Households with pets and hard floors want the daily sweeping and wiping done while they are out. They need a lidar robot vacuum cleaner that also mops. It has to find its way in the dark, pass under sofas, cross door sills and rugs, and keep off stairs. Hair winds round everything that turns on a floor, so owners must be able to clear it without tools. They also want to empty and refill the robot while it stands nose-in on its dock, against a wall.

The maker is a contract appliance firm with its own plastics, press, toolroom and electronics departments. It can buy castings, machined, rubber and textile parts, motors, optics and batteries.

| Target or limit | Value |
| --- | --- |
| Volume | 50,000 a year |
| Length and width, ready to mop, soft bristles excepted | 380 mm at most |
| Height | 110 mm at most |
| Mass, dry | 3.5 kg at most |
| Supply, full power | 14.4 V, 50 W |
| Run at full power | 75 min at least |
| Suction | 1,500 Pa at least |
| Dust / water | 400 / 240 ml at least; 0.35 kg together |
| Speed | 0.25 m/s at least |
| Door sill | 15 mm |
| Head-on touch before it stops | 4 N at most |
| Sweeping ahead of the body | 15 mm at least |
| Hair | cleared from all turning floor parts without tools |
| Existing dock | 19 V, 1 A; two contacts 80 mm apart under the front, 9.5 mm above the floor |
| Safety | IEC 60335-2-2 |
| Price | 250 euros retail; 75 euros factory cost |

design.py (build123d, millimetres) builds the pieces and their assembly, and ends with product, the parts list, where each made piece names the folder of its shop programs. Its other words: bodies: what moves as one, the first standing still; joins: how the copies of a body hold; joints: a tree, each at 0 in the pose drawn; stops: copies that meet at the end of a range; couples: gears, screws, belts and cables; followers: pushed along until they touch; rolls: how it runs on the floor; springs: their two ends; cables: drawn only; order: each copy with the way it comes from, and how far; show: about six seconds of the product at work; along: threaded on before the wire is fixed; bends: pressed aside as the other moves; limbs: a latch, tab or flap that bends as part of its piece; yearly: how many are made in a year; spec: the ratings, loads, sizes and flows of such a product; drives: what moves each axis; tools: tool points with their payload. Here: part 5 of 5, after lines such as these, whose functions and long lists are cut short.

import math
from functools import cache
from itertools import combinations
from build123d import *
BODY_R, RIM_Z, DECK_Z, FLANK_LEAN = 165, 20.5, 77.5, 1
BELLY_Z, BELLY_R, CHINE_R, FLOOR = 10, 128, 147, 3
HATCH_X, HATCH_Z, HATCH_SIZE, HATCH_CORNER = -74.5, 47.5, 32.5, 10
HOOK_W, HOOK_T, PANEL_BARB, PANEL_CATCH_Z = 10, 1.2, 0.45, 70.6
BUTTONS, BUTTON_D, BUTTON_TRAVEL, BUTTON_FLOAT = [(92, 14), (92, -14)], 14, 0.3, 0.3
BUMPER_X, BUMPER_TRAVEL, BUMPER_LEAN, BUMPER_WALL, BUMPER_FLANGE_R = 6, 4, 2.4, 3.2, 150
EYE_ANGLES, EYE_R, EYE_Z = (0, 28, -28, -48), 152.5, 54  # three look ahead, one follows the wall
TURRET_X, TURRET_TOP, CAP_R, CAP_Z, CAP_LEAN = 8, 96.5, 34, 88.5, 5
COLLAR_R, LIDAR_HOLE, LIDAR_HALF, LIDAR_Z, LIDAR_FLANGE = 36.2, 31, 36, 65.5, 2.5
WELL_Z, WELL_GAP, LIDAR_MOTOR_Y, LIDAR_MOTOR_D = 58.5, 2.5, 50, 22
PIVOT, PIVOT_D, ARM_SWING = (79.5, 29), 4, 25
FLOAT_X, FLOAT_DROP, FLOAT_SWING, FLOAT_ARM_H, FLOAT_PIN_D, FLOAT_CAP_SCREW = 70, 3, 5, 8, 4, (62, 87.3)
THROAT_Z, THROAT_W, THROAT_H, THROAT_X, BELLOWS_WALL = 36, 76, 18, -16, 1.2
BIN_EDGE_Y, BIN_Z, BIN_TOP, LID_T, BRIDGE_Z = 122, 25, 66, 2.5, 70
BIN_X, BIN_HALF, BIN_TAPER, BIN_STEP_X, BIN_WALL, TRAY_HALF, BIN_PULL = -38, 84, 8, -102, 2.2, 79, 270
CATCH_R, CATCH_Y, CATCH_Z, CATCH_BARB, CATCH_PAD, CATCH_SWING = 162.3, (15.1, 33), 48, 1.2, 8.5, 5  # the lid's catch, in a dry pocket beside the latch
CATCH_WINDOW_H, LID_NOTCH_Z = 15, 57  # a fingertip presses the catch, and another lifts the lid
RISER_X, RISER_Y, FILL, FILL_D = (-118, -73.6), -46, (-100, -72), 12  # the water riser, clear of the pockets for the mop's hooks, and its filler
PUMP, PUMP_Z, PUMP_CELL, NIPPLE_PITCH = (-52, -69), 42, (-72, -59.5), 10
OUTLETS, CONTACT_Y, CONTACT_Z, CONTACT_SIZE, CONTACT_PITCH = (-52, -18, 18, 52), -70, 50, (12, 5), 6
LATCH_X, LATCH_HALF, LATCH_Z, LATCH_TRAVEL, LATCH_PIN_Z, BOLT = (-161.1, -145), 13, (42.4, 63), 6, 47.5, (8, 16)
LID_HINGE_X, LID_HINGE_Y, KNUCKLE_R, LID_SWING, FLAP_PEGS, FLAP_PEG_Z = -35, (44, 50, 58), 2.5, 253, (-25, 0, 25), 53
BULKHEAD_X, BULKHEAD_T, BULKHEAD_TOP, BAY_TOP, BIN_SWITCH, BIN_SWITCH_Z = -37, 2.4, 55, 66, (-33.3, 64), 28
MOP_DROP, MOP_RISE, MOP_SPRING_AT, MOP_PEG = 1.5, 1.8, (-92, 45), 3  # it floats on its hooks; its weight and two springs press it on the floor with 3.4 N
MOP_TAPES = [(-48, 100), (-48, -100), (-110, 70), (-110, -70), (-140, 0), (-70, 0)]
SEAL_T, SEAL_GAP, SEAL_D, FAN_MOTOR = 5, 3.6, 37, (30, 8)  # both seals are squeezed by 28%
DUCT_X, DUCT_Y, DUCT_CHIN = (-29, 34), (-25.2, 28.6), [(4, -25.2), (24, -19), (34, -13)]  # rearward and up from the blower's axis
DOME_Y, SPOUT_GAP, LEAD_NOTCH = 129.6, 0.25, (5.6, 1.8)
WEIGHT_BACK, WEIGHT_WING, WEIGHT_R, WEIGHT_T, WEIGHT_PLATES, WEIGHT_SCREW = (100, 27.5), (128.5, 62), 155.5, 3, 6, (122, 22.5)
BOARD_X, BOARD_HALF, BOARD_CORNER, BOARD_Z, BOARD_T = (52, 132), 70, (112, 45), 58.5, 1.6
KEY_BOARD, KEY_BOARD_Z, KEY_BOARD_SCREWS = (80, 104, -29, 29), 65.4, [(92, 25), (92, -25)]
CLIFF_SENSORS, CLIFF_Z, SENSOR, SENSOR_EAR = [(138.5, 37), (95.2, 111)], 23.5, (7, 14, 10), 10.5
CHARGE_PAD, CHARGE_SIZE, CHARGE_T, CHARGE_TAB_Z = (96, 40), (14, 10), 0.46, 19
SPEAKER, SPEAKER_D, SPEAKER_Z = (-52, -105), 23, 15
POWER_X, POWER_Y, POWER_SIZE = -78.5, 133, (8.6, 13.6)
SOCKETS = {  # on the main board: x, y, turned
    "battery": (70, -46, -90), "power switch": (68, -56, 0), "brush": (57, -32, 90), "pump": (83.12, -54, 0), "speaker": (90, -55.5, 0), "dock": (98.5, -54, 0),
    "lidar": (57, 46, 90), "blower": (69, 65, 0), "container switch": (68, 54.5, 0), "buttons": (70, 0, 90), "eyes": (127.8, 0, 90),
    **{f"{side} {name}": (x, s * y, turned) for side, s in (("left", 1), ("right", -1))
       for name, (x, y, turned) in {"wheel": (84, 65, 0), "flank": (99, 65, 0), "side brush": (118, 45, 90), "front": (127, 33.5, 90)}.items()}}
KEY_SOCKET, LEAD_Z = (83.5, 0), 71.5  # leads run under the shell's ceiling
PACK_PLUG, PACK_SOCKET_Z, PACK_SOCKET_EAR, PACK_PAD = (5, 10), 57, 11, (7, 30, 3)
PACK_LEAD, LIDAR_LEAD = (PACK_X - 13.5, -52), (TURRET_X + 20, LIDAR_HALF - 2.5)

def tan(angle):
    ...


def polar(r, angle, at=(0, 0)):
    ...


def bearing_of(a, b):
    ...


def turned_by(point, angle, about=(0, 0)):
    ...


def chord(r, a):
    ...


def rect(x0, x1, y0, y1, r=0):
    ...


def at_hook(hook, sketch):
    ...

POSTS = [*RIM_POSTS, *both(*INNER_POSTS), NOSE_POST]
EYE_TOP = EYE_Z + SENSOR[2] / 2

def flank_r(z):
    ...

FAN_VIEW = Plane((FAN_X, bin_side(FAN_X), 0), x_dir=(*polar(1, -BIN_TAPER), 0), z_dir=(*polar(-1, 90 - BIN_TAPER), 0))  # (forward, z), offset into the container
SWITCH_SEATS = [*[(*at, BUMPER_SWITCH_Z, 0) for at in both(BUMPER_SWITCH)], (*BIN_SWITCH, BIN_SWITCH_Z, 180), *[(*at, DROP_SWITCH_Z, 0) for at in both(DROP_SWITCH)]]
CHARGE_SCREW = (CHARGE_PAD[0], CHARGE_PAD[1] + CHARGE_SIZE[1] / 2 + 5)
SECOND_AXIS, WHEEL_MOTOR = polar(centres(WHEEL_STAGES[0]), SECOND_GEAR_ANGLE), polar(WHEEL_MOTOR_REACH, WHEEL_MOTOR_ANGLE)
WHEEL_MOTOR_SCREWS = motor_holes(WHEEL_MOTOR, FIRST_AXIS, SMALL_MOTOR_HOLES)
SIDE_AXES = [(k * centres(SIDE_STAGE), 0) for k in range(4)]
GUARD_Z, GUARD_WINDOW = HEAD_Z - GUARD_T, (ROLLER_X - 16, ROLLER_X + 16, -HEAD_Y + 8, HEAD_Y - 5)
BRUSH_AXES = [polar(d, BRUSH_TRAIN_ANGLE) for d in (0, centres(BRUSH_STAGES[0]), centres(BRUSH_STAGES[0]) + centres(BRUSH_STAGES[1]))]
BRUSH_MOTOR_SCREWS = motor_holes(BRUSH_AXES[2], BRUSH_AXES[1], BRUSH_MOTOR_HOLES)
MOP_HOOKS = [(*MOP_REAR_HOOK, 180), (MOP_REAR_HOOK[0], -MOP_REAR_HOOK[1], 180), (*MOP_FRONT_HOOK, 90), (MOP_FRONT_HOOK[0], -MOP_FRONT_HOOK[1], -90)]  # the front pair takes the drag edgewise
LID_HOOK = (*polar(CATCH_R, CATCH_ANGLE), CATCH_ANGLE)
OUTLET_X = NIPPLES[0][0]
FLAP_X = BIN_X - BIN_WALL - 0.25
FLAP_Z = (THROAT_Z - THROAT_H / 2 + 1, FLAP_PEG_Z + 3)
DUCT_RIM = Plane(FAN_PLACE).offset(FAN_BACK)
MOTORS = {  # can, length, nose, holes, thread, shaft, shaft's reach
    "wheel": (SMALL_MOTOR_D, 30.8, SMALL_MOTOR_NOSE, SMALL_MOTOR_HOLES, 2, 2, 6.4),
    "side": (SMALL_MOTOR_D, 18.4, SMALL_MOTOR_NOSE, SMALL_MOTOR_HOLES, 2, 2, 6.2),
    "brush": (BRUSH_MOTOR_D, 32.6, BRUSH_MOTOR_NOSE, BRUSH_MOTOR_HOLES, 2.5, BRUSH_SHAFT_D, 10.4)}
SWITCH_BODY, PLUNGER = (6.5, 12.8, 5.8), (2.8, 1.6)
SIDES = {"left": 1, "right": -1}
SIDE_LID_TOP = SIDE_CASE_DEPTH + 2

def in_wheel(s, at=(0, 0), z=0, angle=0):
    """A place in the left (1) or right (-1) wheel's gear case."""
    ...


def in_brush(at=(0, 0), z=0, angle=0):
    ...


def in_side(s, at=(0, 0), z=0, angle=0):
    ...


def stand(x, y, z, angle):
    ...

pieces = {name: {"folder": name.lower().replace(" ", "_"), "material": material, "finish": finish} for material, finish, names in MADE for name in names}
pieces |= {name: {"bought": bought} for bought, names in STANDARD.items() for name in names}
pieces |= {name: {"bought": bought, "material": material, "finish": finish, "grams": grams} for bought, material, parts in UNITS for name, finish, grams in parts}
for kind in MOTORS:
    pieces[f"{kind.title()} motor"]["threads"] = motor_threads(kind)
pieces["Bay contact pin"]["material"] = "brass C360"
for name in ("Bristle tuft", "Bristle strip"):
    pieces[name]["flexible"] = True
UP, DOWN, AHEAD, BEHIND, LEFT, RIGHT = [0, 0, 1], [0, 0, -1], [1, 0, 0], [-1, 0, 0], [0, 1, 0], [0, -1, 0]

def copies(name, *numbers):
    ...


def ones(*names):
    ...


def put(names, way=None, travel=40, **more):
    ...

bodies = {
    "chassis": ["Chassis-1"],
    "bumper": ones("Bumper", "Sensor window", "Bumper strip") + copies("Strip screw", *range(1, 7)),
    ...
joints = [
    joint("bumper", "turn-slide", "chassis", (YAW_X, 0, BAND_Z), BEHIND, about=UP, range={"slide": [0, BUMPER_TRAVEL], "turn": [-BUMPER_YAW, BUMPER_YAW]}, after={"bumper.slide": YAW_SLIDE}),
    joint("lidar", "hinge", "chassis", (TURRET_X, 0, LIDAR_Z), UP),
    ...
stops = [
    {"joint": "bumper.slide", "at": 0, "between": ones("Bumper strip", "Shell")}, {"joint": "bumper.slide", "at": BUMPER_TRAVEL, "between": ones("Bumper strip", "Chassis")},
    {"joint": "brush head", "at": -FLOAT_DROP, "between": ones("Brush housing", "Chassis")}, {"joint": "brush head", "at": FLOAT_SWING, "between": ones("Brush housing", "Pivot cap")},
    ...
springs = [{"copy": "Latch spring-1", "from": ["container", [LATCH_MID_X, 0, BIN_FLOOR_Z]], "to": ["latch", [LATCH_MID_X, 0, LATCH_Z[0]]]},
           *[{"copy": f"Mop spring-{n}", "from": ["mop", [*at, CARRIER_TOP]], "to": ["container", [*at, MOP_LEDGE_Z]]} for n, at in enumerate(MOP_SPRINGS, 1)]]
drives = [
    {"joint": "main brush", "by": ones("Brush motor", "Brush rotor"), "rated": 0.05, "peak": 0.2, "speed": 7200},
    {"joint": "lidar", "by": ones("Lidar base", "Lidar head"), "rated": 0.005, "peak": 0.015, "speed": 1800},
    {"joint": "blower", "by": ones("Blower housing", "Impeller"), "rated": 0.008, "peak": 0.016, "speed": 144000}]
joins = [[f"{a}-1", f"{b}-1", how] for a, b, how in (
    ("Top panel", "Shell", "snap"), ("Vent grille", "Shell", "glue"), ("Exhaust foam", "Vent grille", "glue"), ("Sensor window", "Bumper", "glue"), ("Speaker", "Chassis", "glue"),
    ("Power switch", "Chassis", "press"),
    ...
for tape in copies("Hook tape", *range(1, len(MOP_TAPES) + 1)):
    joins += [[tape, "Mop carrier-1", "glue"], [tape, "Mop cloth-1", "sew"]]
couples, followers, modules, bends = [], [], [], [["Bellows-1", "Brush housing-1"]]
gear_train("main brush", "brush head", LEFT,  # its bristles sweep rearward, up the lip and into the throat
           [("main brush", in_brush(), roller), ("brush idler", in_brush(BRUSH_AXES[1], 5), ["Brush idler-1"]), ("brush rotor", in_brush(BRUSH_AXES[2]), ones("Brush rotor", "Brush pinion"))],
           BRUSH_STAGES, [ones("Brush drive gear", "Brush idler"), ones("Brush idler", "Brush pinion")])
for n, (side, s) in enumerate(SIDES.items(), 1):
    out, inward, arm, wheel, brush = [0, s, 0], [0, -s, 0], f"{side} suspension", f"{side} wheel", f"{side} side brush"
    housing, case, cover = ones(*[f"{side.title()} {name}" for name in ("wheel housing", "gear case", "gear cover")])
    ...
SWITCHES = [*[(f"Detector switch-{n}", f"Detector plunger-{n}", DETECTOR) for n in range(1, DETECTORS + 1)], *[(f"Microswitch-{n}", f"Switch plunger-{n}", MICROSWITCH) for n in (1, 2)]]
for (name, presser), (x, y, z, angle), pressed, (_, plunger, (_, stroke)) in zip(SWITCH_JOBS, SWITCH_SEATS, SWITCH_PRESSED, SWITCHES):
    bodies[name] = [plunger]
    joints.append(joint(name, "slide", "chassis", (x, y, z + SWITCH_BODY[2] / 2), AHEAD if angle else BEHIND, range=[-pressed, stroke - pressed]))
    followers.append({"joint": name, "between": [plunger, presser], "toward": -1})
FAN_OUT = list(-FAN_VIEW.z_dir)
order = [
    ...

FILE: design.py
    {"group": "roller", "steps": [
        put("Roller core-1"), put(copies("Roller blade", 1, 2) + copies("Bristle strip", 1, 2), LEFT, 160), put("Roller drive end-1", RIGHT),
        *[put(name, LEFT) for name in ones("Roller idle end", "Roller pin", "Felt washer")],
        {"group": "roller cap", "steps": [put("Roller cap-1"), put("Roller bush-1", RIGHT)]}, put("@roller cap", LEFT)]},
    {"group": "brush gearbox", "steps": [
        put("Brush gear case-1"), put(ones("Brush bearing outer ring", "Brush bearing inner ring"), RIGHT), put("Gear pin-5", RIGHT),
        put(ones("Brush motor", "Brush rotor"), LEFT), put(copies("Brush motor screw", 1, 2), RIGHT),
        *[put(name, RIGHT) for name in (*ones("Brush pinion", "Brush drive gear", "Brush idler", "Brush gear cover"), "Cover screw-7")]]},
    {"group": "guard", "steps": [put("Brush guard-1"), put("Guard lip-1", DOWN)]},
    {"group": "brush head", "steps": [  # in use the roller tilts in and out from below, with the gearbox in place
        put("Brush housing-1"), put("@roller", DOWN, 50), put("@brush gearbox", RIGHT, 60), put(copies("Brush case screw", 1, 2), RIGHT), put("@guard", DOWN), put("Bellows-1", BEHIND)]},
    {"group": "blower", "steps": [
        put("Fan duct-1"), put("Fan seal-1", list(FAN_VIEW.z_dir)), put("Fan seal-2", FAN_OUT), put(ones("Blower housing", "Impeller"), FAN_OUT),
        put("Exhaust duct-1", LEFT), put(copies("Blower screw", 1, 2, 3), FAN_OUT)]},
    {"group": "keys", "steps": [put("Button board-1"), *[put([f"Key switch-{n}", f"Key plunger-{n}"], UP) for n in (1, 2)]]},
    {"group": "grille", "steps": [put("Vent grille-1"), put("Exhaust foam-1", RIGHT)]},
    {"group": "top", "steps": [
        put("Shell-1"), put(ones("Lidar base", "Lidar head"), UP), put("Turret guard-1", UP), put(copies("Lidar screw", 1, 2, 3, 4), UP),
        put(copies("Button", 1, 2), DOWN), put("@keys", DOWN, 60), put(copies("Button board screw", 1, 2), DOWN),
        put(copies("Obstacle sensor", 1, 2, 3, 4), DOWN), put(copies("Obstacle sensor screw", 1, 2, 3, 4), DOWN)]},
    {"group": "bumper", "steps": [put("Bumper-1"), put("Sensor window-1", AHEAD, 110)]},
    {"group": "cloth", "steps": [put("Mop cloth-1"), put("Mop binding-1", UP)]},
    {"group": "mop", "steps": [put("Mop carrier-1"), put(copies("Mop spring", 1, 2), UP), put(copies("Hook tape", *range(1, len(MOP_TAPES) + 1)), DOWN), put("@cloth", DOWN)]},
    {"group": "filter", "steps": [put("HEPA filter-1"), put("Filter seal-1", LEFT), put("Prefilter-1", RIGHT)]},
    {"group": "lid", "steps": [put("Bin lid-1"), put("Lid gasket-1", DOWN)]},
    {"group": "container", "steps": [
        put("Bin body-1"), put("Tank base-1", DOWN), put("Bin contacts-1", BEHIND, 12), put(copies("Hose", 1, 2), UP), put("Pump-1", UP), put("Pump screw-1", UP),
        put("Inlet flap-1", BEHIND, 12), put("Inlet seal-1", AHEAD), put("Latch spring-1", UP), put("Bin latch-1", UP), put("Latch pin-1", BEHIND), put("@filter", UP),
        put("Fill plug-1", UP), put("@lid", UP), put("Lid pin-1", LEFT, 20), put("Lid pin-2", RIGHT, 20)]},
    put("Chassis-1"), put("@caster", DOWN, 50),
    put(copies("Charging contact", 1, 2) + copies("Cliff sensor", 1, 2, 3, 4) + ["Speaker-1"], UP, 60), put(copies("Contact screw", 1, 2) + copies("Cliff sensor screw", 1, 2, 3, 4), UP),
    *[put([switch, plunger], UP, 60) for switch, plunger, _ in SWITCHES], put(copies("Switch screw", *range(1, 6)), UP), put(copies("Bumper spring", 1, 2), UP),
    *[put(plate, UP) for plate in copies("Nose weight", *range(1, WEIGHT_PLATES + 1))], put(copies("Weight screw", 1, 2), UP),
    put("Battery socket-1", UP), put(copies("Socket screw", 1, 2), UP), put("Battery pad-1", DOWN, 50),
    put(ones("Power switch", "Power rocker"), RIGHT), put(["Bay contacts-1", *copies("Bay contact pin", 1, 2)], AHEAD, 15),
    put("@brush head", UP, 80), put(copies("Pivot cap", 1, 2), UP), put(copies("Cap screw", 1, 2), UP),
    *[put(f"@{side} {module}", UP, 80) for module in ("wheel module", "side gearbox") for side in SIDES],
    put(copies("Housing screw", *range(1, 7)) + copies("Side case screw", *range(1, 7)), UP),
    put("@blower", UP, 70), put(copies("Duct screw", 1, 2), UP), put("Main board-1", UP), put(copies("Board screw", 1, 2, 3, 4), UP),
    put("@container", BEHIND, BIN_PULL),
    put("@top", UP, 70), put(copies("Shell screw", *range(1, len(POSTS) + 1)), DOWN, 60),
    put("Top panel-1", UP), put("@grille", LEFT),  # the panel covers the windows once the top's leads are plugged in
    put("@bumper", AHEAD, 150), put("Bumper strip-1", DOWN), put(copies("Strip screw", *range(1, 7)), DOWN),
    put("Battery pack-1", DOWN, 50), put("Battery cover-1", DOWN), put(copies("Battery screw", 1, 2), DOWN),
    *[put(f"@{side} bristles", DOWN) for side in SIDES],
    put("Switch flap-1", RIGHT, 20), put("@mop", DOWN)]


def wire(colour, d, *corners, moving=("chassis", 0)):
    """A lead along straight runs, bent to three diameters at each corner. moving: a body, and how many of the last corners it carries."""
    points, (body, carried) = [Vector(c) for c in corners], moving
    ways = [(b - a).normalized() for a, b in zip(points, points[1:])]
    stations = [(0, points[0], ways[0])]
    for k, (before, after) in enumerate(zip(ways, ways[1:]), 1):
        room = min((points[k] - points[k + s]).length for s in (1, -1)) / 2 - 0.1
        cut = min(room, max(2, 3.3 * d * tan(before.get_angle(after) / 2)))
        stations += [(k, points[k] - before * cut, before), (k, points[k] + after * cut, after)]
    stations.append((len(ways), points[-1], ways[-1]))
    on = lambda k: body if k >= len(points) - carried else "chassis"
    return {"d": d, "finish": f"{colour} rubber", "through": [[on(k), [round(v, 1) for v in at], [round(v, 2) for v in way]] for k, at, way in stations]}


def harness(*corners, apart=(0.8, 0.8, 0), **moving):
    """Supply, return and a flat strip of signal cores, side by side."""
    return [wire(colour, 1, *[Vector(at) + Vector(apart) * k for at in corners], **moving) for k, colour in ((1, "red"), (-1, "black"), (0, "grey"))]


def socket(name, along=0, z=LEAD_Z):
    """A lead's start in its plug on the main board, and its first corner."""
    x, y, turned = SOCKETS[name]
    return [(*polar(along, turned, (x, y)), level) for level in (BOARD_Z + BOARD_T + 0.5, z)]


def side_socket(name, along):
    """A lead's start in a plug that lies on the board, and its first corner."""
    x, y, turned = SOCKETS[name]
    return [(*polar(reach, turned - 90, polar(along, turned, (x, y))), BOARD_Z + BOARD_T + 4.5) for reach in (4, 22.5)]


def overhead(*points, z=LEAD_Z):
    return [(x, y, z) for x, y in points]


def drop(x, y, z, start=LEAD_Z):
    return [(x, y, start), (x, y, z)]


def switch_terminal(n, core):
    return (stand(*SWITCH_SEATS[n]) * Pos(-SWITCH_BODY[0] / 2 - 2, 5 * core, SWITCH_BODY[2] / 2)).position


# Supply: 14.4 V pack, 8 A at most > battery socket > 5 A slow fuse > power switch > battery rail, on 10 A plugs and 0.75 mm2 leads
# (3.5 A in use; 7.5 A if all stalls, for the half second until the controller cuts it).
# Dock contacts, 19 V 1 A > blocking diode > charger chip, 0.8 A and 16.76 V, watching the pack's thermistor > battery rail: the pack charges with the switch on, also from flat.
# Battery rail or dock, through a diode each > step-down converter > 5 V, 1.5 A (lidar, switched; pump; amplifier) > linear regulator > 3.3 V, 0.3 A (controller, radio, gyro, sensors, encoders).
# Wheel motors: an H-bridge each, held to 1 A; they share the wheel sockets with their Hall encoders and drop switches. No brakes: the bridges short the motors.
# Main brush (2.5 A stalled), side brushes, pump (through the bay contacts) and lidar motor: a low-side transistor and a diode each, on the socket of that name; each brush has a shunt that tells of a jam.
# The left side brush has the red lead on its motor's plus tab and the right one on the minus tab, so that both sweep inward ahead of the robot.
# Blower: its own brushless driver on the battery rail, 2.1 A at most, with a tacho line and a speed input, by which the controller keeps the robot to 50 W. Speaker: class D amplifier.
# Cliff sensors, bumper switches and container switch: controller inputs on the flank, front and container switch sockets.
# The top has three plugs of its own, each with a service loop: lidar, buttons, and eyes for the four obstacle sensors.
# Pump, speaker, container switch and side brushes have unlike plugs, so that no two-core lead fits a socket of another kind.
# The power switch cuts the pack from every drive. The controller stops them when a wheel hangs 22 mm down or more.
CORES = {-1: "black", 1: "red"}
LOW_LEAD_Z, LOOP_Z, PLUG_PITCH = LEAD_Z - 1.5, KEY_BOARD_Z + 4, 3.96


def blower_lead(core):
    """From the blower's socket, down beside its duct and in through the notch in the cover."""
    corner, motor = [DUCT_RIM.from_local_coords((x, 1.7 * core, LEAD_NOTCH[1] / 2)) for x in (DUCT_X[0] - 7 - 1.4 * core, -FAN_MOTOR[0] / 2)]
    z = LEAD_Z if core else LOW_LEAD_Z
    return [*socket("blower", -3.75 * core, z), *overhead((40 + core, 96 + core), (corner.X, 96 + core), (corner.X, corner.Y), z=z), corner, motor]


cables = [
    wire("white", 1, *side_socket("battery", 0), (*PACK_LEAD, PACK_SOCKET_Z + 2)),
    wire("grey", 1, *blower_lead(0)),
    *harness(*socket("lidar", z=LOOP_Z), *overhead((74, 46), (74, 60), (34, 60), z=LOOP_Z), *drop(34, 50, WELL_Z - 7, LOOP_Z), (*LIDAR_LEAD, WELL_Z - 7), (*LIDAR_LEAD, LIDAR_Z), apart=(0.7, 0.7, 0.7)),
    *harness(*socket("buttons", z=LOOP_Z), *overhead((58, 0), (58, 30), (75, 30), (75, 0), KEY_SOCKET, z=LOOP_Z), apart=(0, 0.7, 0.9))]
for k, angle in enumerate(sorted(EYE_ANGLES)):
    along, side = 2.5 * k - 3.75, math.copysign(1, angle)
    loop = overhead((112 + 2.4 * k, along), (112 + 2.4 * k, side * (12 + 0.2 * abs(angle))), (138, side * (12 + 0.2 * abs(angle))), z=LOOP_Z)
    cables += harness(*socket("eyes", along, LOOP_Z), *loop, *drop(*turned_by((EYE_R, -3), angle), EYE_TOP, LOOP_Z), apart=(0.5, 0.5, 0.8))
for c, colour in CORES.items():
    brush_tab = (in_brush(BRUSH_AXES[2], 0, bearing_of(*BRUSH_MOTOR_SCREWS)) * Pos(8.5 * c, 0, -MOTORS["brush"][1] - 2.5)).position
    bin_tab, pump_tab = (BIN_X - BIN_WALL - 1.5, CONTACT_Y + c * CONTACT_PITCH / 2), Vector(PUMP[0] + 2.6, PUMP[1] + 5.6 * c, PUMP_Z + 19)
    dock_tab = (CHARGE_PAD[0] - 5, c * CHARGE_SCREW[1])
    cables += [
        wire(colour, 1.8, *side_socket("battery", PLUG_PITCH * c), (PACK_LEAD[0], PACK_LEAD[1] - 3.5 * c, PACK_SOCKET_Z + 2)),
        wire("red", 1.8, *side_socket("power switch", PLUG_PITCH * c / 2), *overhead((40 + c, -84 - c), (25 + c, -98 - c)), *drop(POWER_X - c, -98 - c, HATCH_Z + 3 * c), (POWER_X - c, 15 - POWER_Y, HATCH_Z + 3 * c)),
        wire(colour, 1.2, *socket("brush", c), *overhead((50, -45 - c), (30, -45 - c)), (16, -45 - c, brush_tab.Z + 3), brush_tab, moving=("brush head", 1)),
        wire(colour, 1, *socket("pump", 1.2 * c, LOW_LEAD_Z), *overhead((62, -74 + c), z=LOW_LEAD_Z), *overhead((30, bin_tab[1])), *drop(BULKHEAD_X + 11, bin_tab[1], CONTACT_Z),
             (BULKHEAD_X + BULKHEAD_T + 1.7, bin_tab[1], CONTACT_Z)),
        wire(colour, 1, (*bin_tab, CONTACT_Z + 2), (*bin_tab, pump_tab.Z), pump_tab, moving=("container", 3)),
        wire(colour, 1, *socket("speaker", 0.6 * c), *overhead((42, -94 + 0.6 * c), (-30, -94 + 0.6 * c)), *drop(SPEAKER[0], SPEAKER[1] + 2 * c, SPEAKER_Z + 5)),
        wire(colour, 1.2, *socket("dock", c), *drop(dock_tab[0] + 3 + c, -BOARD_HALF - 4, BOARD_Z - 8), *drop(*dock_tab, CHARGE_TAB_Z + CHARGE_T, BOARD_Z - 8)),
        wire(colour, 1.2, *blower_lead(c)),
        wire(colour, 1, *socket("container switch", 0.6 * c), *overhead((40, 69 + 0.6 * c), (-10, 69 + 0.6 * c)), *drop(*switch_terminal(2, c > 0)))]
for n, (side, s) in enumerate(SIDES.items()):
    plug = (in_wheel(s, WHEEL_MOTOR, 0, bearing_of(*WHEEL_MOTOR_SCREWS[::-s])) * Pos(0, 8.5, -MOTORS["wheel"][1] - 6)).position
    cables += [
        *harness(*socket(f"{side} wheel", -1.5), *overhead((76, s * 76)), (plug.X - 12, s * 76, LEAD_Z - 4), (plug.X, s * 77, plug.Z), plug, apart=(1.2, 0, 0), moving=(f"{side} suspension", 2)),
        *[core for name, (x, y) in zip(("front", "flank"), CLIFF_SENSORS) for core in harness(*socket(f"{side} {name}", -s * 2), *drop(x, s * y, CLIFF_Z + SENSOR[2]))]]
    for c, colour in CORES.items():
        drop_tab, side_tab = switch_terminal(3 + n, -s * (c > 0)), (in_side(s, SIDE_AXES[3], SIDE_LID_TOP, 90) * Pos(8.5 * c * s, 0, MOTORS["side"][1] + 1)).position
        z, bump_tab = PIVOT[1] + 0.7 * c, switch_terminal(n, s * (c > 0))
        cables += [
            wire(colour, 1, *socket(f"{side} wheel", 3.7 + 0.6 * c), *drop(77.5 + 0.6 * c, s * 90, z), *overhead((drop_tab.X - 0.5, s * 97), (drop_tab.X - 0.5, drop_tab.Y), z=z), drop_tab),
            wire(colour, 1, *socket(f"{side} front", s * (2.5 + 0.6 * c)), *drop(bump_tab.X - 1.5 + 0.6 * c, s * (WEIGHT_WING[1] + 4), bump_tab.Z + 0.6 * c), bump_tab),
            wire(colour, 1, *socket(f"{side} side brush", 0.6 * c, LOW_LEAD_Z), *drop(124 + c, s * 62, side_tab.Z + 0.6, LOW_LEAD_Z), side_tab + Vector(0, 0, 0.4))]


def hook_limb(name, of, hook, root_z, tip_z, swing):
    """A snap hook as a limb that bends away from its ledge."""
    (x, y, angle), box = hook, at_hook(hook, rect(-2.2, 2, -HOOK_W / 2 - 0.4, HOOK_W / 2 + 0.4)).bounding_box()
    return {"name": name, "of": of, "box": [[box.min.X, box.min.Y, min(root_z, tip_z)], [box.max.X, box.max.Y, max(root_z, tip_z)]],
            "at": [*polar(-HOOK_T / 2, angle, (x, y)), root_z], "axis": [*polar(1, angle + math.copysign(90, root_z - tip_z)), 0], "range": [0, swing]}


FLAP_HINGE_Z, FLAP_SWING = FLAP_PEG_Z - 3, 75
limbs = [{"name": "inlet flap", "of": "Inlet flap-1", "box": [[FLAP_X - 2, -THROAT_W, FLAP_Z[0] - 1], [FLAP_X + 0.1, THROAT_W, FLAP_HINGE_Z]],
          "at": [FLAP_X - 0.5, 0, FLAP_HINGE_Z], "axis": LEFT, "range": [0, FLAP_SWING]},
         hook_limb("lid catch", "Bin lid-1", LID_HOOK, BIN_TOP - 0.5, CATCH_Z - CATCH_WINDOW_H, CATCH_SWING),
         *[hook_limb(f"mop hook {n}", "Mop carrier-1", hook, BELLY_Z - MOP_RISE + 0.1, BIN_Z, 3.5) for n, hook in enumerate(MOP_HOOKS, 1)]]


def cleaning(seconds):
    return {"main brush": 480 * seconds, "left side brush": 240 * seconds, "right side brush": 240 * seconds, "lidar": 360 * seconds, "blower": 1200 * seconds}


show = [
    {"move": {"left button": BUTTON_TRAVEL, "inlet flap": FLAP_SWING, **cleaning(0.5)}, "seconds": 0.5, "steady": True},
    {"move": {"left button": 0, "roll": 200, "brush head": FLOAT_SWING, **cleaning(2)}, "seconds": 1.5, "steady": True},
    {"move": {"roll": 330, "brush head": 0, **cleaning(3)}, "seconds": 1, "steady": True},
    {"move": {"roll": 334, "bumper.slide": BUMPER_TRAVEL, **cleaning(3.25)}, "seconds": 0.25, "steady": True},
    {"move": {"roll": 220, "bumper.slide": 0, "caster": 180, "inlet flap": 0, **cleaning(4.5)}, "seconds": 1.25, "steady": True},
    {"move": {"latch": LATCH_TRAVEL}, "seconds": 0.3}, {"move": {"container": BIN_PULL}, "seconds": 0.8},
    {"move": {"latch": 0, "lid catch": CATCH_SWING}, "seconds": 0.2}, {"move": {"lid": 110}, "seconds": 0.6}]
flows = [
    {"of": "air", "in": [GUARD_WINDOW[0] + 3, 0, GUARD_Z + 1], "out": [HATCH_X, chord(flank_r(HATCH_Z) - 1, HATCH_X), HATCH_Z], "open": {"inlet flap": FLAP_SWING}},
    {"of": "water", "in": [*FILL, BIN_TOP - 10], "out": [OUTLET_X, OUTLETS[0], BELLY_Z + 1]}]
product = {
    "name": "Lidar robot vacuum cleaner with mop", "yearly": 50000,
    "pieces": pieces, "bodies": bodies, "joins": joins, "joints": joints, "stops": stops, "couples": couples, "followers": followers,
    "springs": springs, "limbs": limbs, "bends": bends, "drives": drives,
    "rolls": {"along": AHEAD, "wheels": [["left wheel", "Tyre-1"], ["right wheel", "Tyre-2"], ["caster roller", "Caster roller-1"]]},
    "tools": [{"on": "Bin body-1", "at": [-90, 0, 35], "payload_kg": 0.35}],
    "cables": cables, "order": order, "show": show,
    "spec": {"size": [None, 2 * BODY_R, TURRET_TOP], "grams": 3100, "volts": 14.4, "watts": 50, "flows": flows}}
